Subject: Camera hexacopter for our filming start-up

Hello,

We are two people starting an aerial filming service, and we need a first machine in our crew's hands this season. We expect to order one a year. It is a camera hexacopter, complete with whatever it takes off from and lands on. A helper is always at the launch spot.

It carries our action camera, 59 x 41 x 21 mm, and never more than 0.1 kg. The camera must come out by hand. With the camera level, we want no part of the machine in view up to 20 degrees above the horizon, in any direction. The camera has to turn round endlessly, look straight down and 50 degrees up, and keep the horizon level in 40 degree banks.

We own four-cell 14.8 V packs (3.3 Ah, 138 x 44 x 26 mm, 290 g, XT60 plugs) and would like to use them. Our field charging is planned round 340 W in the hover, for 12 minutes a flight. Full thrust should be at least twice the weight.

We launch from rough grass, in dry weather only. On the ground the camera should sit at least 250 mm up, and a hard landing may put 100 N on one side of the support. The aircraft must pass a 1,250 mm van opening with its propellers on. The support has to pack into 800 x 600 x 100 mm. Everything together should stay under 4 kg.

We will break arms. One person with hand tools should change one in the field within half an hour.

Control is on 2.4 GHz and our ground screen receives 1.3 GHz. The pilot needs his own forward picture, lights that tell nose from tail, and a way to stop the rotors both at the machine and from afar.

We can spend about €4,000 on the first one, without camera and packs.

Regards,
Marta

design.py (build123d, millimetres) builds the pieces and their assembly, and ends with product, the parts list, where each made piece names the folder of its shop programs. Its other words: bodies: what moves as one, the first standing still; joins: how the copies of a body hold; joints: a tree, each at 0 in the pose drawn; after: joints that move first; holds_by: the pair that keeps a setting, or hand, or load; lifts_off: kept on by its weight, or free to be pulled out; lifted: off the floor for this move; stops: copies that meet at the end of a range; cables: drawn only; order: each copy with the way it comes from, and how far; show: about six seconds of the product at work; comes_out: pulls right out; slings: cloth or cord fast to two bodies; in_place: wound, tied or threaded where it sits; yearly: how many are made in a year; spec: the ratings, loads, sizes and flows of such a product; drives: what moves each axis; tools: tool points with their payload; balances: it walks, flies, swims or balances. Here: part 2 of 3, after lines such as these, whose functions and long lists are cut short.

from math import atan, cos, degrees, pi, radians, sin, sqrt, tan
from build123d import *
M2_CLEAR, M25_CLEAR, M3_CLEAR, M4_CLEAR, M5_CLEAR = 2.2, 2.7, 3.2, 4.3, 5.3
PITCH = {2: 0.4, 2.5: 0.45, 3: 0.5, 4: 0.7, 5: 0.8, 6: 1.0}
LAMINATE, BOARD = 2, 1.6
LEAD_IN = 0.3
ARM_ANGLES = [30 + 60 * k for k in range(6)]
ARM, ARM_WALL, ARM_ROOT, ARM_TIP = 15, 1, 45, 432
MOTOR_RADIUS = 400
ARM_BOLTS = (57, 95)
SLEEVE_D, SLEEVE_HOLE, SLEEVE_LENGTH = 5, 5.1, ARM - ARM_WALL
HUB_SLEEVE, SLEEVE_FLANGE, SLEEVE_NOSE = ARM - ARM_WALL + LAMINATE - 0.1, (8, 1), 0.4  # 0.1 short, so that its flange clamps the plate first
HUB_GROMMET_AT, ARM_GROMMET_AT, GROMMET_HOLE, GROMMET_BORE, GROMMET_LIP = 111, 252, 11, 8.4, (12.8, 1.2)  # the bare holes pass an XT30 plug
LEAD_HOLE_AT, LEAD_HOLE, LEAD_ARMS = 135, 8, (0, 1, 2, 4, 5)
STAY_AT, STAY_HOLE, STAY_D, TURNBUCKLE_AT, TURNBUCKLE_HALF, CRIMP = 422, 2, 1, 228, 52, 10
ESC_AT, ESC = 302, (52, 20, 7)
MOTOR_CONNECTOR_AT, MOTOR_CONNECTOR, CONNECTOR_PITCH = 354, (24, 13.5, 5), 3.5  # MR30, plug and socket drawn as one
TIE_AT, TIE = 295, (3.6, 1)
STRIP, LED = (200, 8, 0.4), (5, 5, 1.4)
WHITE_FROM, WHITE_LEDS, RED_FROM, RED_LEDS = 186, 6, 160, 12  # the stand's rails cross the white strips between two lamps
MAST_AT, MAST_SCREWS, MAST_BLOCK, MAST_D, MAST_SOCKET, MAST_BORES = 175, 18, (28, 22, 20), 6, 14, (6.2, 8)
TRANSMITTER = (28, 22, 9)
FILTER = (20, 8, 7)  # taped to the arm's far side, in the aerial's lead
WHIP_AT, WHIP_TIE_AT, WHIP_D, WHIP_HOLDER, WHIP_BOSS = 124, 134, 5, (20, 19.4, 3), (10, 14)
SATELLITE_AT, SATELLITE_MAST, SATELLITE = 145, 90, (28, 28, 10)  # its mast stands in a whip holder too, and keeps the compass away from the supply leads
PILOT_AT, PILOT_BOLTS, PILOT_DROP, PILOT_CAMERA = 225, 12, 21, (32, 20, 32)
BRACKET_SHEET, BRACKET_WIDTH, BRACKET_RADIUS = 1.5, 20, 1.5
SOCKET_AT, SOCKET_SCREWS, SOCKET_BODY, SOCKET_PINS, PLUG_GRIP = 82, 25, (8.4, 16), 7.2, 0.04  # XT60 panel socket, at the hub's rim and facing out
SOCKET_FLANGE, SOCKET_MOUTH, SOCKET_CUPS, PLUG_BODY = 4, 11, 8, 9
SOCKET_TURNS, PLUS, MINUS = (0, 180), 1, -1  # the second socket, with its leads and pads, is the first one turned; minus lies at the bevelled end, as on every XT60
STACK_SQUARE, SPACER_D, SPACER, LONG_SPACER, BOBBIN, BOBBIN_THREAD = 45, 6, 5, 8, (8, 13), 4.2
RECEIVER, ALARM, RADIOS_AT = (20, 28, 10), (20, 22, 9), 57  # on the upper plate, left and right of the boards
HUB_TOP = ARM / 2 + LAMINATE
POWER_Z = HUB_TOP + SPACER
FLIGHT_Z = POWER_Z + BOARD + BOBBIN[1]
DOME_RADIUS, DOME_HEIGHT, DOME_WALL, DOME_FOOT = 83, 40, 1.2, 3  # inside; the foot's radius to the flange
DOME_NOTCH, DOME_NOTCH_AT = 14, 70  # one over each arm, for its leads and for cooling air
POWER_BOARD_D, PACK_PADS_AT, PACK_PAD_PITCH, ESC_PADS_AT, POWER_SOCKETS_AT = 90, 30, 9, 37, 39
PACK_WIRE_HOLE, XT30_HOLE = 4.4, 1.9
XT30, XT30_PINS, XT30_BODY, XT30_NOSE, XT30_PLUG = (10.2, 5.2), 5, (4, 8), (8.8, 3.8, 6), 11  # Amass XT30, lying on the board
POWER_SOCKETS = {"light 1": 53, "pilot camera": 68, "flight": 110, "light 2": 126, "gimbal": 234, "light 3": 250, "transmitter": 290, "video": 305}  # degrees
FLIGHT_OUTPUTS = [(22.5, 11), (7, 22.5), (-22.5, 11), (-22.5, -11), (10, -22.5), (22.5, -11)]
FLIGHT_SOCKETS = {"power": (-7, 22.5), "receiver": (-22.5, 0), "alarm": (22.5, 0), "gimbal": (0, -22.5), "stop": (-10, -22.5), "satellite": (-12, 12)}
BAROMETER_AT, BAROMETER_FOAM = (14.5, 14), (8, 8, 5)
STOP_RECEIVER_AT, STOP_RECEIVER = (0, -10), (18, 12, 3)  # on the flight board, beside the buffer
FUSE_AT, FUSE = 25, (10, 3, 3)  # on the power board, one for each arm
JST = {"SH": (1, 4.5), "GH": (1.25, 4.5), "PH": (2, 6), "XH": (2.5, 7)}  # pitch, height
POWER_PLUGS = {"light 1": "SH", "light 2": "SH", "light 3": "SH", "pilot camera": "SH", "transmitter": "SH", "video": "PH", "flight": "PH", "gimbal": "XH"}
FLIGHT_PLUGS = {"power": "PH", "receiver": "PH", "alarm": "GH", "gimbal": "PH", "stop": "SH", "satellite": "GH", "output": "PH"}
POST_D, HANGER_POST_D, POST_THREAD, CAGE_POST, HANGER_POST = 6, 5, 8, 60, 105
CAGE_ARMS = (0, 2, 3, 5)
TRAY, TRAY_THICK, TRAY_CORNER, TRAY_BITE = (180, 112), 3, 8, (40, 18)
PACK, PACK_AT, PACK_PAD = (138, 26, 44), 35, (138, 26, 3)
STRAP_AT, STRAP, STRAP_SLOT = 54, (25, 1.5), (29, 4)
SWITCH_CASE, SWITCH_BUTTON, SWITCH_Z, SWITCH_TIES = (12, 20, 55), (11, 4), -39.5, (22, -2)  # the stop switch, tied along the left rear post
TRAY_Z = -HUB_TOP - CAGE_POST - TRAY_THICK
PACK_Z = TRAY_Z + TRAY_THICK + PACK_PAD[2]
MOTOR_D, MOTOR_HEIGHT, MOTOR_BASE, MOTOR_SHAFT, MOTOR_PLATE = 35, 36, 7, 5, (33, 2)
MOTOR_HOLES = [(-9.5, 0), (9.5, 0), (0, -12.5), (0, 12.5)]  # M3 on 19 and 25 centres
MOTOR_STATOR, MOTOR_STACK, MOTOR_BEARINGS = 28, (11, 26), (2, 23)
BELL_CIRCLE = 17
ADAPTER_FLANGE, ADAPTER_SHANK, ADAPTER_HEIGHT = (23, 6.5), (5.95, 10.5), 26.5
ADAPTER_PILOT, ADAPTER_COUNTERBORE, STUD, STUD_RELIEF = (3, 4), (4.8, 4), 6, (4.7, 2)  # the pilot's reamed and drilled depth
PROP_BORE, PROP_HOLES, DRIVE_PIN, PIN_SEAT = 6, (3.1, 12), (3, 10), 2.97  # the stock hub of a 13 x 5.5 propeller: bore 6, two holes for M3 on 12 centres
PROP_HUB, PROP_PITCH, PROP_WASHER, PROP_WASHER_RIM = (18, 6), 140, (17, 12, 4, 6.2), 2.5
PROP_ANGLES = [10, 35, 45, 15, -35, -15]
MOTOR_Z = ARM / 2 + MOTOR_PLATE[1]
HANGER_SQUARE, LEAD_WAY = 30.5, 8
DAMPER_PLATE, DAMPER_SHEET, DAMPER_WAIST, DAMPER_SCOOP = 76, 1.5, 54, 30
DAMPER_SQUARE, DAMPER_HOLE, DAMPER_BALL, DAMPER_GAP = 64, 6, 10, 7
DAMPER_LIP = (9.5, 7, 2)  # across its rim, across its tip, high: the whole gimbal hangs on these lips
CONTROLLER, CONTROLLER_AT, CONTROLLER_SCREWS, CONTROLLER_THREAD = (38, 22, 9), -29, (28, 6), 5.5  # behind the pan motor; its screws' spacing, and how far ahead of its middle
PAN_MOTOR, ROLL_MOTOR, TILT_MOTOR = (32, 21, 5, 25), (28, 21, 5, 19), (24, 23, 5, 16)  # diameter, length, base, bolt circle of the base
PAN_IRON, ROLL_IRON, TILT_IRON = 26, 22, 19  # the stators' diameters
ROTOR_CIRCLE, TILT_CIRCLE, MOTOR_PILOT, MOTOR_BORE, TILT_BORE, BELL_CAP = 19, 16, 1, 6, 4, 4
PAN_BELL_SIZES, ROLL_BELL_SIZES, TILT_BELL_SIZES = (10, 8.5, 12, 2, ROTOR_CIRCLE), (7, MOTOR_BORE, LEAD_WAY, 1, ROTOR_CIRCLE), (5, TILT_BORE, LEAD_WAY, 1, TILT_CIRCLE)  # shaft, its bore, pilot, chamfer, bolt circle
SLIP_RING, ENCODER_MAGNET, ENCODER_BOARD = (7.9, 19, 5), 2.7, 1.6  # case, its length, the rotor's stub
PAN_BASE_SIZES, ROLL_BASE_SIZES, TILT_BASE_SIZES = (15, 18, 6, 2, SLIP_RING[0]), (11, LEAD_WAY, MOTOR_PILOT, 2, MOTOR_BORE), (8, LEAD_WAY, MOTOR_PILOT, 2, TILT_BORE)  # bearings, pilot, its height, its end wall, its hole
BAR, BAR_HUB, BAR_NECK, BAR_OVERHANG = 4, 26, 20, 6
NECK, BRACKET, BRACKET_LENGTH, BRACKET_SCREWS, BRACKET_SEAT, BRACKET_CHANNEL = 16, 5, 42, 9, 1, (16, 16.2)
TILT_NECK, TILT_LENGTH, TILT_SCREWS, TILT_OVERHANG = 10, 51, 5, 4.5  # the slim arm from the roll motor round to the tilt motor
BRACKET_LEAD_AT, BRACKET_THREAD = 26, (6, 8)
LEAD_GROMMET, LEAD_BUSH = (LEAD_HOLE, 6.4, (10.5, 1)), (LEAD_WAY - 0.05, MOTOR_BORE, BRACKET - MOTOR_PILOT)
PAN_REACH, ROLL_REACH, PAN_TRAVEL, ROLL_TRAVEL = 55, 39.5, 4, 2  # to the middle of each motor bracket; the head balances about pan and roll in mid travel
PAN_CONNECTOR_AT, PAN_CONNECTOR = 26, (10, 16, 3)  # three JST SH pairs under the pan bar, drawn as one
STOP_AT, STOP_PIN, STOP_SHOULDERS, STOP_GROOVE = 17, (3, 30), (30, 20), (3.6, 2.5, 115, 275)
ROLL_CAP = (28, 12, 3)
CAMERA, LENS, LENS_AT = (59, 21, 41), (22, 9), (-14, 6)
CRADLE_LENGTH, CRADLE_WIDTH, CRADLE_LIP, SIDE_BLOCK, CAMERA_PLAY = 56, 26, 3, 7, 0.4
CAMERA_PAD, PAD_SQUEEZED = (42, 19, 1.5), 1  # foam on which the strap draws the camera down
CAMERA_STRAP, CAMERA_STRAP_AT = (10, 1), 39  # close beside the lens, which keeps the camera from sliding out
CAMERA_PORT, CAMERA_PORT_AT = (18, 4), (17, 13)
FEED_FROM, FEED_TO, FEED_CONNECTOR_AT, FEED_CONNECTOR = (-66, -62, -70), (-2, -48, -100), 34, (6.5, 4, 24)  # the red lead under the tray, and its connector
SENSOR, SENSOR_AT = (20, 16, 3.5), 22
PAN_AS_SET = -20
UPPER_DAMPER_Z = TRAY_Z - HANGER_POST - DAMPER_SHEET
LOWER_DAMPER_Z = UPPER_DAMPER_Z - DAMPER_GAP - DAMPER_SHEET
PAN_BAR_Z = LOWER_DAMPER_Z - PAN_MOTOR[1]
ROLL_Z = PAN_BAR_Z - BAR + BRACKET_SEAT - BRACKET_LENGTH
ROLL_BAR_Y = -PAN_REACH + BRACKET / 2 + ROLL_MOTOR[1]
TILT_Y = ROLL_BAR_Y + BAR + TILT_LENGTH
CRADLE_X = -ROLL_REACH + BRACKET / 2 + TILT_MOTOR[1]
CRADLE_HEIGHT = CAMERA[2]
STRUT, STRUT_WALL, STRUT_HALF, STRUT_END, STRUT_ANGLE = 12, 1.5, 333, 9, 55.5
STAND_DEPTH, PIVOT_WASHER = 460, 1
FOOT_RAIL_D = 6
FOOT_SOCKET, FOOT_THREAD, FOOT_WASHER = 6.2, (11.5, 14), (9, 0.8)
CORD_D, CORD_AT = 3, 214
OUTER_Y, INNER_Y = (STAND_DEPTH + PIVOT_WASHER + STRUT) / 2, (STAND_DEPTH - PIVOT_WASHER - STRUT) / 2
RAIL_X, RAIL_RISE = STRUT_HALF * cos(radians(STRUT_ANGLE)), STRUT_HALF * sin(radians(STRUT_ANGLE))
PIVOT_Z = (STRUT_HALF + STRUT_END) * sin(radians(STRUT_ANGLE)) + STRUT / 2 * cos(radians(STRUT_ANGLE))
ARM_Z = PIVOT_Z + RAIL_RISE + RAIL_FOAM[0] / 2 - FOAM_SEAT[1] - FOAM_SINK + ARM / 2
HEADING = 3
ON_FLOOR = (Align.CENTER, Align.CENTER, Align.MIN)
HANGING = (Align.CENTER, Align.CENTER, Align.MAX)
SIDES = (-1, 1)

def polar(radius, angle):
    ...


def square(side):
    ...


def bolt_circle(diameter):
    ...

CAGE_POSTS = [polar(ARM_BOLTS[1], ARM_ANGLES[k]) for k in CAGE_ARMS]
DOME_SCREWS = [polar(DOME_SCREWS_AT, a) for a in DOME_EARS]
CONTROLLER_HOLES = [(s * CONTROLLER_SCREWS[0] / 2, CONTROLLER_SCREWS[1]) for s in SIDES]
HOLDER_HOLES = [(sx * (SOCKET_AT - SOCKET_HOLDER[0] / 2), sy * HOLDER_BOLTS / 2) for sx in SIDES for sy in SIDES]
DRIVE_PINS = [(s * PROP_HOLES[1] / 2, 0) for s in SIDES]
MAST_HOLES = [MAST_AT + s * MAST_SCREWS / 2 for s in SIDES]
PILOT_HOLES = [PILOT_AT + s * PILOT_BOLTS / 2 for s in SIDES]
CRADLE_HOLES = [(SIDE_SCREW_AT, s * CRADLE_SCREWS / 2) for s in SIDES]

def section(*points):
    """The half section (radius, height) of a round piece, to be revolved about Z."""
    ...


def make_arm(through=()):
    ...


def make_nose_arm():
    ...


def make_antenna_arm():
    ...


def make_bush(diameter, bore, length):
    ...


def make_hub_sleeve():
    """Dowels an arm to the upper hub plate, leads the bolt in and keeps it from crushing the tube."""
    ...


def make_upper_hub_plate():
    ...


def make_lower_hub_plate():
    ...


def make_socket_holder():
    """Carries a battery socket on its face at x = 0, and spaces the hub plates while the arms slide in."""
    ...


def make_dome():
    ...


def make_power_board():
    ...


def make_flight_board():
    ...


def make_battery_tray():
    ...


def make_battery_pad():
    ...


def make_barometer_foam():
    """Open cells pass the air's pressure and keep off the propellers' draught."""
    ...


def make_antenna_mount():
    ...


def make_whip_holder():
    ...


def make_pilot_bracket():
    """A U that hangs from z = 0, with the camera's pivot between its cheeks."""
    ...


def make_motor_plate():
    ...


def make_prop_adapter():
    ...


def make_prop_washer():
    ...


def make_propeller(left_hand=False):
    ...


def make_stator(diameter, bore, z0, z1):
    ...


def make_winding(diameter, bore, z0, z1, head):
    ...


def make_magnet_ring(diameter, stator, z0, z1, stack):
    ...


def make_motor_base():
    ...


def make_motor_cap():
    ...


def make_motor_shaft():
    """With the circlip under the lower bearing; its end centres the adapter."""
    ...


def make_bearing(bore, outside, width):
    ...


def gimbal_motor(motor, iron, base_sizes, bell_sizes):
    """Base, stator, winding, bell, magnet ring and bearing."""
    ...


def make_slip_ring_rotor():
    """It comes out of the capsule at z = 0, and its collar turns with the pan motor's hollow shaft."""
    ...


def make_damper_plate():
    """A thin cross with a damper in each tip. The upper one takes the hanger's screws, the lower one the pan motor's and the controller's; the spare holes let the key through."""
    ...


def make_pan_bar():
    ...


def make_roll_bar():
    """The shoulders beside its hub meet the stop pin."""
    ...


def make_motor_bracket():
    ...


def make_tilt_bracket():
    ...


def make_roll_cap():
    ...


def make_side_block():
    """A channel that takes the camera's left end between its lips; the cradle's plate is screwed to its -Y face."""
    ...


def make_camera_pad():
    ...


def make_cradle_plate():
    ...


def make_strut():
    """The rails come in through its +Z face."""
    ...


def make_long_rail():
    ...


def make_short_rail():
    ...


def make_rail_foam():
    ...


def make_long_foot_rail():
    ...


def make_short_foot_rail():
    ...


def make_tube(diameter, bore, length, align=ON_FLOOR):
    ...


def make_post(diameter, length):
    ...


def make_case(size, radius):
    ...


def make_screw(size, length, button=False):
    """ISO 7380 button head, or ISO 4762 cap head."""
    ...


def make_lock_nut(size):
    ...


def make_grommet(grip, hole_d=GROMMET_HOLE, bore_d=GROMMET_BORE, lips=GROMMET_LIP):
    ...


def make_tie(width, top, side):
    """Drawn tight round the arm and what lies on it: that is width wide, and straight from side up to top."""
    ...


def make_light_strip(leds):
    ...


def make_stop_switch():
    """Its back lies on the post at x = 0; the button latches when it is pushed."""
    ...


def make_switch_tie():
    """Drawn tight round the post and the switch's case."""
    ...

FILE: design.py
def make_bobbin():
    """A rubber mount with an M3 thread in each end."""
    r, high = BOBBIN[0] / 2, BOBBIN[1]
    half = [(0, BOBBIN_THREAD), (1.5, BOBBIN_THREAD), (1.5, 0), (r, 0), (r, BOBBIN_THREAD)]
    with BuildPart() as bobbin:
        revolve(section(*half, (r - 0.7, high / 2), *[(x, high - z) for x, z in half[::-1]]), Axis.Z)
    return bobbin.part


def make_damper():
    neck, end = DAMPER_HOLE / 2, DAMPER_GAP / 2
    (lip, tip, high), seat = DAMPER_LIP, end + DAMPER_SHEET
    with BuildPart() as damper:
        with BuildSketch(Plane.XZ):
            with BuildLine():
                rim = Polyline((neck + 1, end), (neck, end), (neck, seat), (lip / 2, seat), (lip / 2, seat + high / 2), (tip / 2, seat + high), (1.8, seat + high), (1.8, end - 1.5))
                mirror(rim, Plane.XZ)
                ThreePointArc((neck + 1, end), (DAMPER_BALL / 2, 0), (neck + 1, -end))
                ThreePointArc((1.8, end - 1.5), (DAMPER_BALL / 2 - 1.6, 0), (1.8, 1.5 - end))
            make_face()
        revolve(axis=Axis.Z)
    return damper.part


def make_battery_socket():
    """Its flange bears on z = 0, and its mouth looks along -Z."""
    with BuildPart() as socket:
        with BuildSketch():
            SlotOverall(SOCKET_SCREWS + 9, 12, rotation=90)
        extrude(amount=-SOCKET_FLANGE)
        with BuildSketch(Plane.XY.offset(-SOCKET_MOUTH)):
            RectangleRounded(*SOCKET_BODY, 2)
        extrude(amount=SOCKET_MOUTH + SOCKET_CUPS / 2)
        with BuildSketch(Plane.XY.offset(-SOCKET_MOUTH)):
            add(plug_nose())
        extrude(amount=7.5, mode=Mode.SUBTRACT)
        with GridLocations(0, SOCKET_SCREWS, 1, 2):
            Hole(M3_CLEAR / 2)
        with GridLocations(0, SOCKET_PINS, 1, 2):
            Cylinder(2.1, SOCKET_CUPS, align=ON_FLOOR)
    return socket.part


def plug_nose(grip=0):
    with BuildSketch() as nose:  # two bevelled corners key it, at the minus pole
        Rectangle(SOCKET_BODY[0] - 2 + grip, SOCKET_BODY[1] - 2)
        chamfer(nose.vertices().group_by(Axis.Y)[0], 2)
    return nose.sketch


def make_battery_plug():
    with BuildPart() as plug:
        with BuildSketch():
            RectangleRounded(*SOCKET_BODY, 2)
        extrude(amount=-PLUG_BODY)
        extrude(plug_nose(PLUG_GRIP), 7.5)
    return plug.part


def xt30_nose(grip=0):
    """The section on the face at x = 0; two bevelled corners key it, at the minus pole, which is +Y."""
    with BuildSketch(Plane.YZ) as nose:
        Rectangle(XT30_NOSE[0], XT30_NOSE[1] + grip)
        chamfer(nose.vertices().group_by(Axis.X)[-1], 1.2)
    return nose.sketch


def make_controller_socket():
    """Its nose looks along +X; its two legs go down through the board."""
    rear, front = XT30_BODY
    with BuildPart() as socket:
        Box(front - rear, *XT30, align=(Align.MAX, Align.CENTER, Align.CENTER))
        extrude(xt30_nose(PLUG_GRIP), XT30_NOSE[2], dir=(1, 0, 0))
        with Locations((-front, 0, 1)), GridLocations(0, XT30_PINS, 1, 2):
            Cylinder(XT30_HOLE / 2 - 0.05, 1 + XT30[1] / 2 + BOARD + 1, align=HANGING)
            Box(rear, 1.6, 1.6, align=(Align.MIN, Align.CENTER, Align.MAX))
    return socket.part


def make_controller_plug():
    with BuildPart() as plug:
        Box(XT30_PLUG, *XT30, align=(Align.MIN, Align.CENTER, Align.CENTER))
        fillet(plug.edges().filter_by(Axis.X), 1)
        extrude(xt30_nose(), XT30_NOSE[2], dir=(1, 0, 0), mode=Mode.SUBTRACT)
    return plug.part


def make_strap(wide, high, band, corner):
    """Drawn tight round what is wide and high; band: the strap's width and thickness."""
    with BuildSketch() as inside:
        Rectangle(wide, high, align=(Align.CENTER, Align.MIN))
        if corner:
            fillet(inside.vertices().group_by(Axis.Y)[-1], corner)
    with BuildPart() as strap:
        with BuildSketch(Plane.YZ):
            add(inside.sketch)
            offset(amount=band[1])
            add(inside.sketch, mode=Mode.SUBTRACT)
        extrude(amount=band[0] / 2, both=True)
    return strap.part


def make_gimbal_controller():
    """It hangs from z = 0; the sockets lie in its rear and its right face."""
    with BuildPart() as controller:
        Box(*CONTROLLER, align=HANGING)
        fillet(controller.edges().filter_by(Axis.Z), 3)
        chamfer(controller.edges().group_by(Axis.Z)[0], 1)
        with Locations(*CONTROLLER_HOLES):
            Hole(1, CONTROLLER_THREAD)
    return controller.part


def make_transmitter():
    with BuildPart() as transmitter:
        add(make_case(TRANSMITTER, 1))
        with Locations((0, 0, TRANSMITTER[2])), GridLocations(MAST_SCREWS, 0, 2, 1):
            Hole(1.5, 6.5)
    return transmitter.part


def make_cloverleaf():
    """Three wire lobes on a stem."""
    stem, reach = MAST_SOCKET + 28, 50
    with BuildPart() as aerial:
        Cylinder(MAST_D / 2, stem, align=ON_FLOOR)
        for k in range(3):
            with BuildLine(Plane.XY.offset(stem - 5).rotated((45, 0, 0)).rotated((0, 0, 120 * k + 30))) as lobe:
                FilletPolyline((1.5, 0), (reach, 0), polar(reach, 35), polar(reach, 70), polar(reach, 105), polar(3, 105), radius=8)
            with BuildSketch(Plane(lobe.wire() @ 0, z_dir=lobe.wire() % 0)):
                Circle(0.5)
            sweep(path=lobe.wire())
    return aerial.part


def make_whip():
    with BuildPart() as whip:
        Cylinder(WHIP_D / 2, 46, align=ON_FLOOR)
        fillet(whip.edges().group_by(Axis.Z)[-1], 2)
    return whip.part


def make_satellite_receiver():
    """With its compass, on a mast."""
    with BuildPart() as receiver:
        Cylinder(WHIP_D / 2, SATELLITE_MAST, align=ON_FLOOR)
        add(Pos(0, 0, SATELLITE_MAST) * make_case(SATELLITE, 1.5))
    return receiver.part


def make_alarm():
    with BuildPart() as alarm:
        Box(*ALARM[:2], 2.5, align=ON_FLOOR)
        Cylinder(6, ALARM[2], align=ON_FLOOR)
        with Locations((0, 0, ALARM[2])):
            Hole(1, 2)
    return alarm.part


def make_pilot_camera():
    """It looks along +X."""
    wide, deep, high = PILOT_CAMERA
    with BuildPart() as camera:
        Box(deep, wide, high)
        fillet(camera.edges().filter_by(Axis.X), 3)
        with Locations(Plane.YZ.offset(deep / 2)):
            Cylinder(6, 6, align=ON_FLOOR)
            with Locations((0, 0, 6)):
                Cylinder(7.5, 7, align=ON_FLOOR)
            with Locations((0, 0, 13)):
                Hole(5.5, 1)
        with Locations(*[Pos(0, s * wide / 2, 0) * Rot(-90 * s, 0, 0) for s in SIDES]):
            Cylinder(1, 5.5, align=HANGING, mode=Mode.SUBTRACT)
    return camera.part


def make_camera():
    """It looks along +Y."""
    with BuildPart() as camera:
        Box(*CAMERA)
        fillet(camera.edges().filter_by(Axis.Y), 3)
        with Locations(Pos(0, CAMERA[1] / 2, 0) * Rot(-90, 0, 0)):
            with Locations((LENS_AT[0], -LENS_AT[1])):
                Cylinder(LENS[0] / 2, LENS[1], align=ON_FLOOR)
            with Locations((LENS_AT[0], -LENS_AT[1], LENS[1])):
                Hole(LENS[0] / 2 - 3, 1.5)
            with Locations((15, 10)):  # mode button
                Cylinder(6, 1, align=ON_FLOOR)
            with Locations((15, -8)):  # display
                Box(13, 15, 0.5, align=HANGING, mode=Mode.SUBTRACT)
        with Locations((0, -CAMERA[1] / 2, -4)):  # battery door
            Box(42, 1, 26, mode=Mode.SUBTRACT)
        with BuildSketch(Plane.XZ.offset(CAMERA[1] / 2)):  # accessory port
            with Locations(CAMERA_PORT_AT):
                SlotOverall(*CAMERA_PORT)
        extrude(amount=-2, mode=Mode.SUBTRACT)
    return camera.part


def make_stay():
    """One wire from the turnbuckle through all six arm tips and back to it."""
    with BuildPart() as stay:
        with BuildLine() as path:
            FilletPolyline(STAY_ENDS[0], *STAY_CORNERS, STAY_ENDS[1], radius=3)
        with BuildSketch(Plane(path.wire() @ 0, z_dir=path.wire() % 0)):
            Circle(STAY_D / 2)
        sweep(path=path.wire())
    return stay.part


def make_turnbuckle():
    """With a crimp sleeve for the stay at each end."""
    half = [(3, 19), (1.5, 22), (1.5, 30), (2.6, 32), (2.6, 38), (1.5, 40), (1.5, TURNBUCKLE_HALF), (0, TURNBUCKLE_HALF)]
    with BuildPart() as turnbuckle:
        revolve(section(*[(r, -z) for r, z in half[::-1]], *half), Axis.Z)
        with Locations(*[Rot(turn, 0, 0) * Pos(0, 0, TURNBUCKLE_HALF) for turn in (0, 180)]):
            Cylinder(STAY_D / 2, CRIMP, align=HANGING, mode=Mode.SUBTRACT)
    return turnbuckle.part


def make_cord():
    """A loop round each foot rail."""
    ring = (FOOT_RAIL_D + CORD_D) / 2
    with BuildPart() as cord:
        Cylinder(CORD_D / 2 - 0.1, 2 * (RAIL_X - ring), rotation=(0, 90, 0))
        with GridLocations(2 * RAIL_X, 0, 2, 1):
            Torus(ring, CORD_D / 2, rotation=(90, 0, 0))
    return cord.part


def make_pin(diameter, length):
    with BuildPart() as pin:
        Cylinder(diameter / 2, length, align=ON_FLOOR)
        chamfer(pin.edges().filter_by(GeomType.CIRCLE), LEAD_IN)
    return pin.part


def make_tapping_screw(size, length):
    """Pan head, for plastics."""
    with BuildPart() as screw:
        revolve(section((0, -length), (0.3, -length), (size / 2, 0.8 * size - length), (size / 2, 0), (2.75, 0), (2.75, 1.4), (1.8, 2.4), (0, 2.4)), Axis.Z)
        with Locations((0, 0, 2.4)), PolarLocations(0, 2, angular_range=180):
            Box(3, 0.7, 1.3, align=HANGING, mode=Mode.SUBTRACT)
    return screw.part


# ---------------------------------------------------------------- places
def frame(origin, x, z):
    return Plane(origin, x_dir=x, z_dir=z).location


OVER = Rot(180, 0, 0)
CRAFT = Pos(0, 0, ARM_Z) * Rot(0, 0, HEADING)
ARMS = [CRAFT * Rot(0, 0, a) for a in ARM_ANGLES]
MOTORS = [arm * Pos(MOTOR_RADIUS, 0, MOTOR_Z) for arm in ARMS]
BELLS = [motor * Rot(0, 0, stopped - a) for motor, stopped, a in zip(MOTORS, PROP_ANGLES, ARM_ANGLES)]
ADAPTERS = [bell * Pos(0, 0, MOTOR_HEIGHT) for bell in BELLS]
PROPS = [adapter * Pos(0, 0, ADAPTER_FLANGE[1] + PROP_HUB[1] / 2) for adapter in ADAPTERS]
NOSE, WHIP_ARM, TAIL, MAST_ARM = ARMS[1], ARMS[3], ARMS[4], ARMS[5]
WHIP_HOLDERS = [WHIP_ARM * Pos(WHIP_AT, 0, 0), ARMS[2] * Pos(SATELLITE_AT, 0, 0)]  # the second carries the satellite receiver
PILOT = NOSE * Pos(PILOT_AT, 0, -ARM / 2 - PILOT_DROP)
TRANSMITTER_Z = -ARM / 2 - LONG_SPACER - TRANSMITTER[2]
NUT_BOLTS = [(k, r) for k in range(6) for r in ARM_BOLTS if not (k in CAGE_ARMS and r == ARM_BOLTS[1])]
HOLDERS = [CRAFT * Rot(0, 0, turn) * Pos(SOCKET_AT, 0, 0) for turn in SOCKET_TURNS]
SOCKETS = [holder * frame((0, 0, 0), (0, 0, 1), (-1, 0, 0)) for holder in HOLDERS]
XT30_AT, XT30_Z = ESC_PADS_AT + XT30_BODY[1], POWER_Z + BOARD + XT30[1] / 2
SWITCH = WHIP_ARM * Pos(ARM_BOLTS[1], 0, SWITCH_Z) * Pos(POST_D / 2, 0, 0)

FEED = Plane(FEED_FROM, z_dir=Vector(FEED_TO) - Vector(FEED_FROM)).location
FEED_ENDS = [tuple((FEED * Pos(0, 0, FEED_CONNECTOR_AT + z)).position) for z in (0, FEED_CONNECTOR[2])]

PAN = CRAFT * Rot(0, 0, PAN_AS_SET)
PAN_BASE = CRAFT * Pos(0, 0, LOWER_DAMPER_Z) * OVER
PAN_BELL = PAN * frame((0, 0, LOWER_DAMPER_Z), (0, -1, 0), (0, 0, -1))
PAN_BAR = PAN_BELL * Pos(0, 0, PAN_MOTOR[1])
ENCODER_Z = PAN_BASE_SIZES[3] - PAN_BASE_SIZES[2]
ROLL_BRACKET = PAN * frame((0, -PAN_REACH - BRACKET / 2, ROLL_Z), (0, 0, 1), (0, 1, 0))
ROLL_BAR = PAN * frame((0, ROLL_BAR_Y, ROLL_Z), (-1, 0, 0), (0, 1, 0))
TILT_BRACKET = PAN * frame((-ROLL_REACH - BRACKET / 2, TILT_Y, ROLL_Z), (0, -1, 0), (1, 0, 0))
SIDE = PAN * frame((CRADLE_X, TILT_Y, ROLL_Z), (0, 1, 0), (1, 0, 0))
CRADLE = PAN * Pos(CRADLE_X, TILT_Y, ROLL_Z)
CAMERA_PLACE = CRADLE * Pos(SIDE_BLOCK + CAMERA[0] / 2, 0, PAD_SQUEEZED)
ROLL_BASE, TILT_BASE = (bracket * Pos(0, 0, BRACKET) for bracket in (ROLL_BRACKET, TILT_BRACKET))
ROLL_BELL, TILT_BELL = ROLL_BAR * Pos(0, 0, -ROLL_MOTOR[1]), SIDE * Pos(0, 0, -TILT_MOTOR[1])
SHELF = CRADLE * OVER * Pos(0, 0, CRADLE_HEIGHT / 2)
CONTROLLER_PLACE = CRAFT * Pos(0, CONTROLLER_AT, LOWER_DAMPER_Z)
SENSOR_Z = -CRADLE_HEIGHT / 2 - LAMINATE - SENSOR[2]

# The far and the near strut of the outer frame, then of the inner one; +X runs up the strut and +Z toward the other.
STRUTS = [frame((0, s * y, PIVOT_Z), (lean * RAIL_X, 0, RAIL_RISE), (0, -s, 0)) for y, lean in ((OUTER_Y, -1), (INNER_Y, 1)) for s in (1, -1)]
RAILS = [Pos(lean * up * RAIL_X, 0, PIVOT_Z + up * RAIL_RISE) * Rot(90, 0, 0) for lean in (-1, 1) for up in (1, -1)]
STRUT_TOPS, STRUT_FEET = ([strut * Pos(end * STRUT_HALF, 0, -STRUT / 2) * OVER for strut in STRUTS] for end in (1, -1))

# The stay runs through every arm's tip; its turnbuckle lies between the tail arm and the next.
STAY_CORNERS = [(Rot(0, 0, ARM_ANGLES[k % 6]) * Pos(STAY_AT - (STAY_HOLE - STAY_D) / 2, s * (ARM / 2 + 1))).position for k in range(5, 11) for s in SIDES]
STAY_WAY = (STAY_CORNERS[0] - STAY_CORNERS[-1]).normalized()
STAY_ENDS = [STAY_CORNERS[-1] + STAY_WAY * (TURNBUCKLE_AT + s * (TURNBUCKLE_HALF - CRIMP)) for s in (1, -1)]
TURNBUCKLE = CRAFT * Plane(STAY_CORNERS[-1] + STAY_WAY * TURNBUCKLE_AT, z_dir=STAY_WAY).location

if __name__ == "__main__":
    arm, strut, grommet, hub_sleeve, holder = make_arm(), make_strut(), make_grommet(ARM_WALL), make_hub_sleeve(), make_socket_holder()
    sleeve, spacer, long_spacer = (make_bush(diameter, M3_CLEAR, length) for diameter, length in ((SLEEVE_D, SLEEVE_LENGTH), (SPACER_D, SPACER), (SPACER_D, LONG_SPACER)))
    cage_post, hanger_post = make_post(POST_D, CAGE_POST), make_post(HANGER_POST_D, HANGER_POST)
    motor_plate, adapter, prop_washer, right_prop, left_prop = make_motor_plate(), make_prop_adapter(), make_prop_washer(), make_propeller(), make_propeller(True)
    motor_base, motor_cap, motor_shaft, motor_bearing = make_motor_base(), make_motor_cap(), make_motor_shaft(), make_bearing(MOTOR_SHAFT, 11, 5)
    motor_stator, motor_winding = make_stator(MOTOR_STATOR, 14, *MOTOR_STACK), make_winding(MOTOR_STATOR, 14, *MOTOR_STACK, 2.2)
    motor_magnets = make_magnet_ring(MOTOR_D, MOTOR_STATOR, MOTOR_BASE + 0.5, MOTOR_HEIGHT - 6.5, MOTOR_STACK)
    pan_motor, roll_motor = gimbal_motor(PAN_MOTOR, PAN_IRON, PAN_BASE_SIZES, PAN_BELL_SIZES), gimbal_motor(ROLL_MOTOR, ROLL_IRON, ROLL_BASE_SIZES, ROLL_BELL_SIZES)
    tilt_motor = gimbal_motor(TILT_MOTOR, TILT_IRON, TILT_BASE_SIZES, TILT_BELL_SIZES)
    esc, esc_tie, strip = make_case(ESC, 1.5), make_tie(ESC[1], ARM / 2 + ESC[2], ARM / 2), make_light_strip(WHITE_LEDS)
    controller_socket, controller_plug, switch_tie, drive_pin, tapping_screw = make_controller_socket(), make_controller_plug(), make_switch_tie(), make_pin(*DRIVE_PIN), make_tapping_screw(2.9, 13)
    pack, pad, strap, socket, plug, bobbin = make_case(PACK, 3), make_battery_pad(), make_strap(PACK[1], PACK[2] + PACK_PAD[2] + TRAY_THICK, STRAP, 3), make_battery_socket(), make_battery_plug(), make_bobbin()
    damper, stop_pin = make_damper(), make_pin(*STOP_PIN)
    whip_holder, holder_tie, fuse = make_whip_holder(), make_tie(WHIP_HOLDER[1], ARM / 2 + WHIP_HOLDER[2], -0.5), make_case(FUSE, 0.3)
    damper_plate, lead_bush, motor_connector = make_damper_plate(), make_bush(*LEAD_BUSH), make_case(MOTOR_CONNECTOR, 1)
    lead_grommet = make_grommet(ARM_WALL, *LEAD_GROMMET)
    rail_foam, cord = make_rail_foam(), make_cord()
    m2x6, m2x8, m25x6, m3x40, m5x35 = make_screw(2, 6), make_screw(2, 8), make_screw(2.5, 6), make_screw(3, 40), make_screw(5, 35)
    m25x8, m25x10, m25x12, m4x12, m5x12 = (make_screw(*size, button=True) for size in ((2.5, 8), (2.5, 10), (2.5, 12), (4, 12), (5, 12)))
    m3x5, m3x8, m3x10, m3x12, m3x22, m3x25 = (make_screw(3, length, button=True) for length in (5, 8, 10, 12, 22, 25))
    m3_nut, m5_nut, m6_nut = make_lock_nut(3), make_lock_nut(5), make_lock_nut(6)
    m4_washer, m5_washer = make_tube(FOOT_WASHER[0], M4_CLEAR, FOOT_WASHER[1]), make_tube(10, M5_CLEAR, PIVOT_WASHER)

    assembly = Compound(children=[
        *[place * strut for place in STRUTS],  # Stand strut
        RAILS[0] * make_long_rail(),  # Long rail-1
        RAILS[1] * make_long_foot_rail(),  # Long foot rail-1
        RAILS[2] * make_short_rail(),  # Short rail-1
        RAILS[3] * make_short_foot_rail(),  # Short foot rail-1
        *[Pos(s * RAIL_X, 0, PIVOT_Z + RAIL_RISE) * Rot(0, 0, 90 * s) * rail_foam for s in SIDES],  # Rail foam
        *[place * m5_washer for place in STRUT_TOPS],  # Rail washer
        *[place * Pos(0, 0, PIVOT_WASHER) * m5x12 for place in STRUT_TOPS],  # Rail screw
        *[place * m4_washer for place in STRUT_FEET],  # Foot washer
        *[place * Pos(0, 0, FOOT_WASHER[1]) * m4x12 for place in STRUT_FEET],  # Foot screw
        *[place * Pos(0, 0, STRUT / 2) * m5_washer for place in STRUTS],  # Pivot washer
        *[place * OVER * Pos(0, 0, STRUT / 2) * m5_washer for place in STRUTS[:2]],  # Bolt washer
        *[place * OVER * Pos(0, 0, STRUT / 2 + PIVOT_WASHER) * m5x35 for place in STRUTS[:2]],  # Pivot bolt
        *[place * Pos(0, 0, STRUT / 2 + PIVOT_WASHER) * m5_nut for place in STRUTS[2:]],  # Pivot nut
        *[Pos(0, s * CORD_AT, PIVOT_Z - RAIL_RISE) * cord for s in SIDES],  # Stand cord

        CRAFT * Pos(0, 0, -HUB_TOP) * make_lower_hub_plate(),  # Lower hub plate-1
        CRAFT * Pos(0, 0, ARM / 2) * make_upper_hub_plate(),  # Upper hub plate-1
        *[ARMS[k] * arm for k in (0, 3, 4)],  # Arm
        ARMS[2] * arm,  # Bright arm-1
        NOSE * make_nose_arm(),  # Nose arm-1
        MAST_ARM * make_antenna_arm(),  # Antenna arm-1
        *[place * Pos(r, 0, ARM_WALL - ARM / 2) * sleeve for place, bolts in ((NOSE, PILOT_HOLES), (MAST_ARM, MAST_HOLES)) for r in bolts],  # Crush sleeve
        *[place * Pos(r, 0, HUB_TOP) * hub_sleeve for place in ARMS for r in ARM_BOLTS],  # Hub sleeve
        *[place * Pos(r, 0, HUB_TOP + SLEEVE_FLANGE[1]) * m3x25 for place in ARMS for r in ARM_BOLTS],  # Arm bolt
        *[ARMS[k] * Pos(r, 0, -HUB_TOP) * OVER * m3_nut for k, r in NUT_BOLTS],  # Arm nut
        *[place * Pos(HUB_GROMMET_AT, 0, ARM / 2 - ARM_WALL) * grommet for place in ARMS],  # Hub grommet
        *[place * Pos(ARM_GROMMET_AT, 0, ARM / 2 - ARM_WALL) * grommet for place in ARMS],  # Arm grommet
        *[ARMS[k] * Pos(LEAD_HOLE_AT, 0, -ARM / 2) * lead_grommet for k in LEAD_ARMS],  # Lead grommet
        *[place * Pos(ESC_AT, 0, ARM / 2) * esc for place in ARMS],  # Speed controller
        *[place * Pos(MOTOR_CONNECTOR_AT, 0, ARM / 2) * motor_connector for place in ARMS],  # Motor connector
        *[place * Pos(TIE_AT, 0, 0) * esc_tie for place in ARMS],  # Cable tie
        *[ARMS[k] * Pos(WHITE_FROM + STRIP[0] / 2, 0, -ARM / 2) * strip for k in (0, 2)],  # White light strip
        TAIL * Pos(RED_FROM + STRIP[0] / 2, 0, -ARM / 2) * make_light_strip(RED_LEDS),  # Red light strip-1
        CRAFT * make_stay(),  # Stay wire-1
        TURNBUCKLE * make_turnbuckle(),  # Turnbuckle-1

        *[place * Pos(0, 0, -MOTOR_PLATE[1]) * motor_plate for place in MOTORS],  # Motor plate
        *[place * Pos(x, y, -MOTOR_PLATE[1] - ARM_WALL * (y == 0)) * OVER * m3x8 for place in MOTORS for x, y in MOTOR_HOLES],  # Motor screw
        *[place * motor_base for place in MOTORS],  # Motor base
        *[place * motor_stator for place in MOTORS],  # Motor stator
        *[place * motor_winding for place in MOTORS],  # Motor winding
        *[place * Pos(0, 0, z) * motor_bearing for place in MOTORS for z in MOTOR_BEARINGS],  # Motor bearing
        *[place * motor_shaft for place in BELLS],  # Motor shaft
        *[place * motor_cap for place in BELLS],  # Motor bell
        *[place * motor_magnets for place in BELLS],  # Motor magnet ring
        *[place * adapter for place in ADAPTERS],  # Prop adapter
        *[place * Pos(x, y, 0) * drive_pin for place in ADAPTERS for x, y in DRIVE_PINS],  # Drive pin
        *[place * Pos(x, y, ADAPTER_FLANGE[1] - ADAPTER_COUNTERBORE[1]) * m25x6 for place in ADAPTERS for x, y in bolt_circle(BELL_CIRCLE)],  # Adapter screw
        *[place * right_prop for place in PROPS[::2]],  # Propeller CCW
        *[place * left_prop for place in PROPS[1::2]],  # Propeller CW
        *[place * Pos(0, 0, PROP_HUB[1] / 2) * prop_washer for place in PROPS],  # Prop washer
        *[place * Pos(0, 0, PROP_HUB[1] / 2 + PROP_WASHER[2]) * m6_nut for place in PROPS],  # Prop nut

        *[CRAFT * Pos(x, y, ARM / 2) * OVER * m3x12 for x, y in square(STACK_SQUARE)],  # Stack screw
        *[CRAFT * Pos(x, y, HUB_TOP) * spacer for x, y in square(STACK_SQUARE)],  # Spacer
        CRAFT * Pos(0, 0, POWER_Z) * make_power_board(),  # Power board-1
        *[place * Pos(XT30_AT, 0, XT30_Z) * controller_socket for place in ARMS],  # Controller socket
        *[place * Pos(XT30_AT, 0, XT30_Z) * controller_plug for place in ARMS],  # Controller plug
        *[place * Pos(FUSE_AT, 0, POWER_Z + BOARD) * fuse for place in ARMS],  # Arm fuse
        *[CRAFT * Pos(x, y, POWER_Z + BOARD) * bobbin for x, y in square(STACK_SQUARE)],  # Bobbin
        CRAFT * Pos(0, 0, FLIGHT_Z) * make_flight_board(),  # Flight board-1
        *[CRAFT * Pos(x, y, FLIGHT_Z + BOARD) * m3x5 for x, y in square(STACK_SQUARE)],  # Board screw
        CRAFT * Pos(*BAROMETER_AT, FLIGHT_Z + BOARD) * make_barometer_foam(),  # Barometer foam-1
        CRAFT * Pos(*STOP_RECEIVER_AT, FLIGHT_Z + BOARD) * make_case(STOP_RECEIVER, 0.5),  # Stop receiver-1
        CRAFT * Pos(-RADIOS_AT, 0, HUB_TOP) * make_case(RECEIVER, 1.5),  # Receiver-1
        CRAFT * Pos(RADIOS_AT, 0, HUB_TOP) * make_alarm(),  # Alarm-1
        CRAFT * Pos(0, 0, HUB_TOP) * make_dome(),  # Dome-1
        *[CRAFT * Pos(x, y, HUB_TOP + DOME_WALL) * m3x8 for x, y in DOME_SCREWS],  # Dome screw
        *[CRAFT * Pos(x, y, ARM / 2) * OVER * m3_nut for x, y in DOME_SCREWS],  # Dome nut
        *[place * Pos(0, 0, ARM / 2) * whip_holder for place in WHIP_HOLDERS],  # Whip holder
        *[place * Pos(WHIP_TIE_AT - WHIP_AT, 0, 0) * holder_tie for place in WHIP_HOLDERS],  # Holder tie
        WHIP_HOLDERS[1] * Pos(0, 0, ARM / 2 + WHIP_HOLDER[2]) * make_satellite_receiver(),  # Satellite receiver-1
        WHIP_ARM * Pos(WHIP_AT, 0, ARM / 2 + WHIP_HOLDER[2]) * make_whip(),  # Whip antenna-1
        MAST_ARM * Pos(MAST_AT, 0, ARM / 2) * make_antenna_mount(),  # Antenna mount-1
        MAST_ARM * Pos(MAST_AT, 0, ARM / 2 + MAST_BLOCK[2] - MAST_SOCKET) * make_cloverleaf(),  # Cloverleaf antenna-1
        *[MAST_ARM * Pos(x, 0, -ARM / 2 - LONG_SPACER) * long_spacer for x in MAST_HOLES],  # Long spacer
        MAST_ARM * Pos(MAST_AT, 0, TRANSMITTER_Z) * make_transmitter(),  # Video transmitter-1
        MAST_ARM * Pos(MAST_AT, ARM / 2, 0) * Rot(-90, 0, 0) * make_case(FILTER, 1),  # Video filter-1
        *[MAST_ARM * Pos(x, 0, ARM / 2 + MAST_BLOCK[2] - MAST_BORES[1]) * m3x40 for x in MAST_HOLES],  # Mount screw
        NOSE * Pos(PILOT_AT, 0, -ARM / 2) * make_pilot_bracket(),  # Pilot bracket-1
        *[NOSE * Pos(x, 0, -ARM / 2 - BRACKET_SHEET) * OVER * m3x22 for x in PILOT_HOLES],  # Pilot bolt
        *[NOSE * Pos(x, 0, ARM / 2) * m3_nut for x in PILOT_HOLES],  # Pilot nut
        PILOT * make_pilot_camera(),  # Pilot camera-1
        *[PILOT * Rot(-90 * s, 0, 0) * Pos(0, 0, PILOT_CAMERA[0] / 2 + BRACKET_SHEET) * m2x6 for s in SIDES],  # Pilot screw

        *[place * holder for place in HOLDERS],  # Socket holder
        *[CRAFT * Pos(x, y, HUB_TOP) * m3x25 for x, y in HOLDER_HOLES],  # Holder bolt
        *[CRAFT * Pos(x, y, -HUB_TOP) * OVER * m3_nut for x, y in HOLDER_HOLES],  # Holder nut
        *[place * socket for place in SOCKETS],  # Battery socket
        *[place * Pos(0, s * SOCKET_SCREWS / 2, -SOCKET_FLANGE) * OVER * tapping_screw for place in SOCKETS for s in SIDES],  # Socket screw
        *[place * Pos(0, 0, -SOCKET_MOUTH) * plug for place in SOCKETS],  # Battery plug
        SWITCH * make_stop_switch(),  # Stop switch-1
        *[SWITCH * Pos(0, 0, z) * switch_tie for z in SWITCH_TIES],  # Switch tie
        *[CRAFT * Pos(x, y, TRAY_Z + TRAY_THICK) * cage_post for x, y in CAGE_POSTS],  # Cage post
        CRAFT * Pos(0, 0, TRAY_Z) * make_battery_tray(),  # Battery tray-1
        *[CRAFT * Pos(x, y, TRAY_Z) * OVER * m3x10 for x, y in CAGE_POSTS],  # Tray screw
        *[CRAFT * Pos(0, s * PACK_AT, TRAY_Z + TRAY_THICK) * pad for s in SIDES],  # Battery pad
        *[CRAFT * Pos(0, s * PACK_AT, PACK_Z) * pack for s in SIDES],  # Battery
        *[CRAFT * Pos(x * STRAP_AT, s * PACK_AT, TRAY_Z) * strap for s in SIDES for x in SIDES],  # Battery strap

        *[CRAFT * Pos(x, y, TRAY_Z - HANGER_POST) * hanger_post for x, y in square(HANGER_SQUARE)],  # Hanger post
        *[CRAFT * Pos(x, y, TRAY_Z + TRAY_THICK) * m3x10 for x, y in square(HANGER_SQUARE)],  # Hanger screw
        CONTROLLER_PLACE * make_gimbal_controller(),  # Gimbal controller-1
        *[CONTROLLER_PLACE * Pos(x, y, DAMPER_SHEET) * m2x6 for x, y in CONTROLLER_HOLES],  # Controller screw
        CRAFT * FEED * Pos(0, 0, FEED_CONNECTOR_AT) * make_case(FEED_CONNECTOR, 0.5),  # Gimbal connector-1
        *[CRAFT * Pos(0, 0, z) * damper_plate for z in (UPPER_DAMPER_Z, LOWER_DAMPER_Z)],  # Damper plate

        *[CRAFT * Pos(x, y, UPPER_DAMPER_Z) * OVER * m3x8 for x, y in square(HANGER_SQUARE)],  # Damper plate screw
        *[CRAFT * Pos(x, y, UPPER_DAMPER_Z - DAMPER_GAP / 2) * damper for x, y in square(DAMPER_SQUARE)],  # Damper ball
        *[PAN_BASE * Pos(x, y, -DAMPER_SHEET) * OVER * m25x6 for x, y in bolt_circle(PAN_MOTOR[3])],  # Pan motor screw
        PAN_BASE * pan_motor[0],  # Pan motor base-1
        PAN_BASE * pan_motor[1],  # Pan motor stator-1
        PAN_BASE * pan_motor[2],  # Pan motor winding-1
        *[PAN_BASE * Pos(0, 0, z) * pan_motor[5] for z in (2, PAN_MOTOR[1] - 7.5)],  # Pan motor bearing
        PAN_BELL * pan_motor[3],  # Pan motor bell-1
        PAN_BELL * pan_motor[4],  # Pan motor magnet ring-1
        PAN_BASE * Pos(0, 0, ENCODER_Z) * make_tube(PAN_BASE_SIZES[0], PAN_BELL_SIZES[1], ENCODER_BOARD),  # Pan encoder-1
        PAN_BELL * Pos(0, 0, 1.2) * make_tube(PAN_BELL_SIZES[0] + 2, PAN_BELL_SIZES[1], ENCODER_MAGNET, HANGING),  # Pan encoder magnet-1
        PAN_BASE * Pos(0, 0, -PAN_BASE_SIZES[2]) * make_pin(*SLIP_RING[:2]),  # Slip ring case-1
        PAN_BELL * Pos(0, 0, SLIP_RING[1] - PAN_BASE_SIZES[2]) * make_slip_ring_rotor(),  # Slip ring rotor-1
        PAN_BAR * make_pan_bar(),  # Pan bar-1
        PAN_BAR * Pos(PAN_CONNECTOR_AT, 0, BAR) * make_case(PAN_CONNECTOR, 0.5),  # Pan connector-1
        ROLL_BRACKET * make_motor_bracket(),  # Motor bracket-1
        TILT_BRACKET * make_tilt_bracket(),  # Tilt bracket-1
        *[place * Pos(STOP_AT, 0, 0) * stop_pin for place in (ROLL_BRACKET, TILT_BRACKET)],  # Stop pin
        ROLL_BRACKET * Pos(BRACKET_LEAD_AT, 0, 0) * make_grommet(BRACKET, *LEAD_GROMMET),  # Bracket grommet-1
        *[place * Pos(0, 0, z) * lead_bush for place, z in ((ROLL_BRACKET, 0), (ROLL_BAR, MOTOR_PILOT), (TILT_BRACKET, 0), (SIDE, MOTOR_PILOT))],  # Lead bush
        *[PAN_BAR * Pos(PAN_REACH, s * BRACKET_SCREWS / 2, 0) * OVER * m25x8 for s in SIDES],  # Bracket screw
        *[ROLL_BAR * Pos(ROLL_REACH, s * TILT_SCREWS / 2, 0) * OVER * m2x8 for s in SIDES],  # Tilt bracket screw
        ROLL_BASE * roll_motor[0],  # Roll motor base-1
        ROLL_BASE * roll_motor[1],  # Roll motor stator-1
        ROLL_BASE * roll_motor[2],  # Roll motor winding-1
        *[ROLL_BASE * Pos(0, 0, z) * roll_motor[5] for z in (2, ROLL_MOTOR[1] - 7.5)],  # Roll motor bearing
        ROLL_BELL * roll_motor[3],  # Roll motor bell-1
        ROLL_BELL * roll_motor[4],  # Roll motor magnet ring-1
        TILT_BASE * tilt_motor[0],  # Tilt motor base-1
        TILT_BASE * tilt_motor[1],  # Tilt motor stator-1
        TILT_BASE * tilt_motor[2],  # Tilt motor winding-1
        *[TILT_BASE * Pos(0, 0, z) * tilt_motor[5] for z in (2, TILT_MOTOR[1] - 7.5)],  # Tilt motor bearing
        TILT_BELL * tilt_motor[3],  # Tilt motor bell-1
        TILT_BELL * tilt_motor[4],  # Tilt motor magnet ring-1
        *[place * Pos(x, y, BAR) * m25x8 for place, circle in ((PAN_BAR, ROTOR_CIRCLE), (ROLL_BAR, ROTOR_CIRCLE), (SIDE, TILT_CIRCLE)) for x, y in bolt_circle(circle)],  # Bell screw
        ROLL_BRACKET * OVER * make_roll_cap(),  # Roll cap-1
        *[ROLL_BRACKET * OVER * Pos(x, y, ROLL_CAP[2]) * m25x12 for x, y in bolt_circle(ROLL_MOTOR[3])],  # Roll motor screw
        ROLL_BAR * make_roll_bar(),  # Roll bar-1
        *[TILT_BRACKET * OVER * Pos(x, y, 0) * m25x10 for x, y in bolt_circle(TILT_MOTOR[3])],  # Tilt motor screw
        SIDE * make_side_block(),  # Side block-1
        CRADLE * Pos(CRADLE_LENGTH - 1 - CAMERA_PAD[0] / 2, 0, -CRADLE_HEIGHT / 2) * make_camera_pad(),  # Camera pad-1
        SHELF * make_cradle_plate(),  # Cradle plate-1
        *[SHELF * Pos(x, y, LAMINATE) * m2x6 for x, y in CRADLE_HOLES],  # Cradle screw
        CAMERA_PLACE * make_camera(),  # Camera-1
        CRADLE * Pos(CAMERA_STRAP_AT, 0, -CRADLE_HEIGHT / 2 - LAMINATE) * make_strap(CAMERA[1], CAMERA[2] + PAD_SQUEEZED + LAMINATE, CAMERA_STRAP, 0),  # Camera strap-1
        CRADLE * Pos(SENSOR_AT, 0, SENSOR_Z) * make_case(SENSOR, 0.5),  # Gimbal sensor-1
    ])


# ---------------------------------------------------------------- the product
def names(piece, *numbers):
    return [f"{piece}-{n}" for n in numbers]


def run(piece, count, group=0):
    """The copies of one group, where a piece comes in groups of count."""
    return names(piece, *range(group * count + 1, (group + 1) * count + 1))


def spot(place, *point):
    return list((place * Pos(*point)).position)


def way(place, *direction):
    return list((place * Pos(*direction)).position - place.position)


def put(copies, place=CRAFT, towards=(0, 0, 1), travel=30):
    return {"put": [copies] if isinstance(copies, str) else copies, "from": way(place, *towards), "travel": travel}


def cable(d, finish, *legs):
    """Each leg is a body, a place and corners in that place's coordinates; the corners are rounded to a little over three diameters."""
    corners = [(body, (place * Pos(*p)).position) for body, place, *points in legs for p in points]
    ways = [(b[1] - a[1]).normalized() for a, b in zip(corners, corners[1:])]
    through = [(*corners[0], ways[0])]
    for (body, corner), before, after in zip(corners[1:], ways, ways[1:]):
        reach = 3.2 * d * tan(radians(before.get_angle(after)) / 2)
        through += [(body, corner - before * reach, before), (body, corner + after * reach, after)] if reach > 0.15 else [(body, corner, after)]
    return {"d": d, "finish": finish, "through": [[body, list(point), list(along)] for body, point, along in [*through, (*corners[-1], ways[-1])]]}


def tapped(size, holes, z0, z1):
    return [{"male": False, "d": size, "pitch": PITCH[size], "from": [x, y, z0], "to": [x, y, z1]} for x, y in holes]


def post_threads(length):
    return [*tapped(3, [(0, 0)], 0, POST_THREAD), *tapped(3, [(0, 0)], length, length - POST_THREAD)]


def made(folder, material, finish, **more):
    return {"folder": folder, "material": material, "finish": finish, **more}


def bought(name, finish, material, grams, **more):
    return {"bought": name, "finish": finish, "material": material, "grams": grams, **more}


def gimbal_motor_pieces(piece, name, motor, circle, grams):
    return {f"{piece} base": bought(name, DARK, "aluminium", grams[0], threads=tapped(2.5, bolt_circle(motor[3]), 0, motor[2])),
            f"{piece} stator": bought(name, "steel", "steel", grams[1]), f"{piece} winding": bought(name, "copper", "copper", grams[2]), f"{piece} bearing": bought(name, "steel", "steel", 0.8),
            f"{piece} bell": bought(name, DARK, "aluminium", grams[3], threads=tapped(2.5, bolt_circle(circle), motor[1], motor[1] - BELL_CAP)),
            f"{piece} magnet ring": bought(name, DARK, "steel", grams[4])}


def stator_side(piece, n):
    return [f"{piece} base-{n}", f"{piece} stator-{n}", f"{piece} winding-{n}", *run(f"{piece} bearing", 2, n - 1)]


def rotor_side(piece, n):
    return [f"{piece} bell-{n}", f"{piece} magnet ring-{n}"]


DARK, OLIVE, PLATE, WHITE = "#1c1c1e paint", "#6f6a48 paint", "#7d6c2c plastic", "white plastic"
ANODISED = "#232326 anodised"
RED, BLACK = "#c8201c rubber", "black rubber"
ALU, TUBE, SHEET = "aluminium 6061-T6", "aluminium 6063-T6", "phenolic laminate"
ROTOR_MOTOR = "brushless outrunner motor 35 x 36, 620 rpm/V, 14.8 V, 20 A"
ARM_NAMES = ["Arm-1", "Nose arm-1", "Bright arm-1", "Arm-2", "Arm-3", "Antenna arm-1"]
PROP_NAMES = [f"Propeller {'CW' if k % 2 else 'CCW'}-{k // 2 + 1}" for k in range(6)]
STRIP_NAMES = {0: "White light strip-1", 2: "White light strip-2", 4: "Red light strip-1"}
PAN_UNIT = "brushless gimbal motor 32 x 21, 12 V 0.5 A, with absolute magnetic encoder and twelve-way slip ring of 1 A in its hollow shaft"
WORLD, UP, DOWN = Pos(0, 0, 0), (0, 0, 1), (0, 0, -1)
POWER_TOP, FLIGHT_TOP = POWER_Z + BOARD, FLIGHT_Z + BOARD
CONTROLLER_REAR, CONTROLLER_SOCKETS_Z = CONTROLLER_AT - CONTROLLER[1] / 2, LOWER_DAMPER_Z - CONTROLLER[2] / 2


def arm_cables(k):
    """Supply and signal from the hub to the speed controller, and the three phases on to the motor."""
    arm, inlet, outlet, hub, rise = ARMS[k], ESC_AT - ESC[0] / 2, ESC_AT + ESC[0] / 2, HUB_GROMMET_AT, ARM_GROMMET_AT
    supply = [cable(2.8, finish, ("airframe", arm, (XT30_AT + XT30_PLUG, s * XT30_PINS / 2, XT30_Z), (XT30_AT + XT30_PLUG + 4, s * XT30_PINS / 2, XT30_Z), (DOME_NOTCH_AT + 4, s * 1.5, 14), (hub - 4.6, s * 1.5, 14), (hub + 4.8, s * 1.5, -3.8), (MAST_HOLES[0] - 8, s * 4.6, -3.8),
                                  (rise - 17, s * 4.6, -3.8), (rise - 5.6, s * 1.5, -3.8), (rise + 5.4, s * 1.5, 14.5), (inlet - 5, s * 3, 11.5), (inlet, s * 3, 11.5))) for s, finish in ((-1, RED), (1, BLACK))]
    x, y = FLIGHT_OUTPUTS[k]
    signal = cable(1.5, "white rubber", ("airframe", CRAFT, (x, y, FLIGHT_TOP + JST[FLIGHT_PLUGS["output"]][1]), (x, y, FLIGHT_TOP + 13.5)),
                   ("airframe", arm, (46, 0, 35), (DOME_NOTCH_AT + 4, 0.9, 17), (hub - 3.5, 0.9, 16.5), (hub + 5, 0.9, 0), (MAST_HOLES[0] - 8, 4.4, 0), (rise - 17, 4.4, 0), (rise - 5, 0, 0), (rise + 2.5, 0, 17), (inlet - 6, 0, 12.5), (inlet, 0, 12.5)))
    socket, plug = (MOTOR_CONNECTOR_AT + s * MOTOR_CONNECTOR[0] / 2 for s in SIDES)
    pins, can = (ARM + MOTOR_CONNECTOR[2]) / 2, MOTOR_RADIUS - MOTOR_D / 2
    phases = [cable(2.2, BLACK, ("airframe", arm, *points)) for n in (-1, 0, 1) for points in (
        [(outlet, CONNECTOR_PITCH * n, pins), (socket, CONNECTOR_PITCH * n, pins)],
        [(plug, CONNECTOR_PITCH * n, pins), (plug + 4, CONNECTOR_PITCH * n, pins), (can - 4, 2.4 * n, 13.5), (can + 0.3, 2.4 * n, 13.5)])]
    return [*supply, signal, *phases]


def power_socket(name, rise=11.5):
    x, y = polar(POWER_SOCKETS_AT, POWER_SOCKETS[name])
    return "airframe", CRAFT, (x, y, POWER_TOP + JST[POWER_PLUGS[name]][1]), (x, y, POWER_TOP + rise)


def flight_socket(name, rise=13):
    x, y = FLIGHT_SOCKETS[name]
    return (x, y, FLIGHT_TOP + JST[FLIGHT_PLUGS[name]][1]), (x, y, FLIGHT_TOP + rise)


def gimbal_socket(x, out=6):
    """The last corner before a socket in the gimbal controller's rear face, and the socket."""
    return (x, CONTROLLER_REAR - out, CONTROLLER_SOCKETS_Z), (x, CONTROLLER_REAR, CONTROLLER_SOCKETS_Z)


def arm_lead(name, k, *end):
    """12 V from the power board, along the inside of an arm and out through its underside."""
    hub = HUB_GROMMET_AT
    return cable(1.4, RED, power_socket(name), ("airframe", ARMS[k], (60, -0.9, 24), (DOME_NOTCH_AT + 4, -0.9, 17), (hub - 3.5, -0.9, 16.5), (hub + 5, -0.9, 0), (LEAD_HOLE_AT - 2, 0, 0), (LEAD_HOLE_AT + 2, 0, -14), *end))


def gimbal_leads(socket, x, y, across, *legs):
    """From the gimbal controller to the slip ring, from its rotor to the connector under the pan bar, and on from there."""
    pins, front, rear = PAN_BAR_Z - BAR - PAN_CONNECTOR[2] / 2, PAN_CONNECTOR[0] / 2 - PAN_CONNECTOR_AT, -PAN_CONNECTOR[0] / 2 - PAN_CONNECTOR_AT
    over = UPPER_DAMPER_Z + DAMPER_SHEET + 2.5
    return [cable(1.2, "white rubber", *through) for through in (
        [("airframe", CRAFT, *gimbal_socket(socket)[::-1], (socket, CONTROLLER_REAR - 6, over), (x, y, over), (x, y, LOWER_DAMPER_Z + PAN_BASE_SIZES[2]))],
        [("pan link", PAN, (across / 3, 0, PAN_BAR_Z - MOTOR_PILOT), (across / 3, 0, pins - 2), (across, front + 5, pins), (across, front, pins))],
        [("pan link", PAN, (across, rear, pins), (across, rear - 5, pins)), *legs])]


def battery_cables(turn, *loops):
    """From a pack's end to its plug, and from the socket up to the power board."""
    side, plug = CRAFT * Rot(0, 0, turn), SOCKET_AT + SOCKET_MOUTH + PLUG_BODY
    return [one for (pole, finish), loop in zip(((PLUS, RED), (MINUS, BLACK)), loops) for one in (
        cable(4, finish, ("airframe", side, *loop, (loop[-1][0], pole * SOCKET_PINS / 2, 0), (plug, pole * SOCKET_PINS / 2, 0))),
        cable(4, finish, ("airframe", side, (SOCKET_AT - SOCKET_CUPS, pole * SOCKET_PINS / 2, 0), (PACK_PADS_AT, pole * PACK_PAD_PITCH / 2, 0), (PACK_PADS_AT, pole * PACK_PAD_PITCH / 2, POWER_Z))))]


LEAD_Z, REAR_Y, FRONT_Y, BACK = ROLL_Z + BRACKET_LEAD_AT, -PAN_REACH - 14, ROLL_BAR_Y + BAR + 6, -ROLL_REACH - 7
PACK_END, PAN_LEAD_Z, ENCODER_LEAD_Z = PACK[0] / 2, LOWER_DAMPER_Z - 3, LOWER_DAMPER_Z + 4.5
RADIOS_TOP, UNDER_NECK, FILTER_Y = HUB_TOP + RECEIVER[2], ROLL_Z - TILT_NECK / 2 - 2, (ARM + FILTER[2]) / 2

# Rails: 14.8 V, two 3.3 Ah packs through XT60 plugs and 12 AWG: 23 A in hover, 96 A at full thrust, 122 A (61 a pack) for seconds at the motors' peak.
#        Each arm has its own 30 A fuse on the power board, so that a short stops one rotor. No common fuse or cut-off lies before the rotors,
#        for it would drop the aircraft; pulling the two plugs at the hub's rim isolates everything.
#        5 V 0.5 A for flight board, the three receivers and alarm, from a converter with a 1 A fuse of its own; 3.3 V from a regulator on the flight board, and one in the gimbal controller.
#        12 V 2.3 A from a second converter behind 4 A, with fused outlets for gimbal (2 A), video (0.75 A) and lights (0.5 A).
#        Low packs sound the alarm and switch nothing off: at 3 V a cell the 12 V rail sags to 10.3 V, on which its loads still run.
# Rotor motors 1 to 6 (20 A): three 18 AWG phases through a keyed connector from the 30 A speed controller on their arm; 16 AWG pair with an XT30 plug to the power board, signal from the flight board.
# Stop: the six signals pass a buffer, which the stop switch on the cage, the helper's radio button through the stop receiver,
#       or the receiver's switched output from afar, shuts without the processor.
#       Releasing the switch starts nothing: the pilot stands clear and arms by radio.
# Pan, roll and tilt motors (0.5 A): a three-core lead from a 1.5 A bridge in the gimbal controller; the gimbal sensor has a four-core lead to it as well,
#       which is threaded through the tilt shaft before its cores are soldered to the sensor. Only supply and commands cross the dampers.
#       The ten cores of roll, tilt and sensor cross the pan axis in the slip ring. The pan encoder's three-core lead gives the camera's angle to the nose.
# Receiver, satellite receiver and alarm: 5 V leads to the flight board, which passes the gimbal's commands on.
# Lights, pilot camera and video transmitter: 12 V leads from the power board, which also hands the video on to the transmitter's screened lead.
# The action camera runs on its own cell. There are no brakes or fans.
# Each thin lead of two to four cores, except the receiver's, is drawn as one cable, and the packs' balance leads are left out
CABLES = [
    *[one for k in range(6) for one in arm_cables(k)],
    *battery_cables(SOCKET_TURNS[0], [(PACK_END, -PACK_AT, -61), (116, -PACK_AT + 8, -65), (116, 4, -40)], [(PACK_END, -PACK_AT + 4, -52), (108, -18, -66), (146, -8, -52), (118, -4, -20)]),
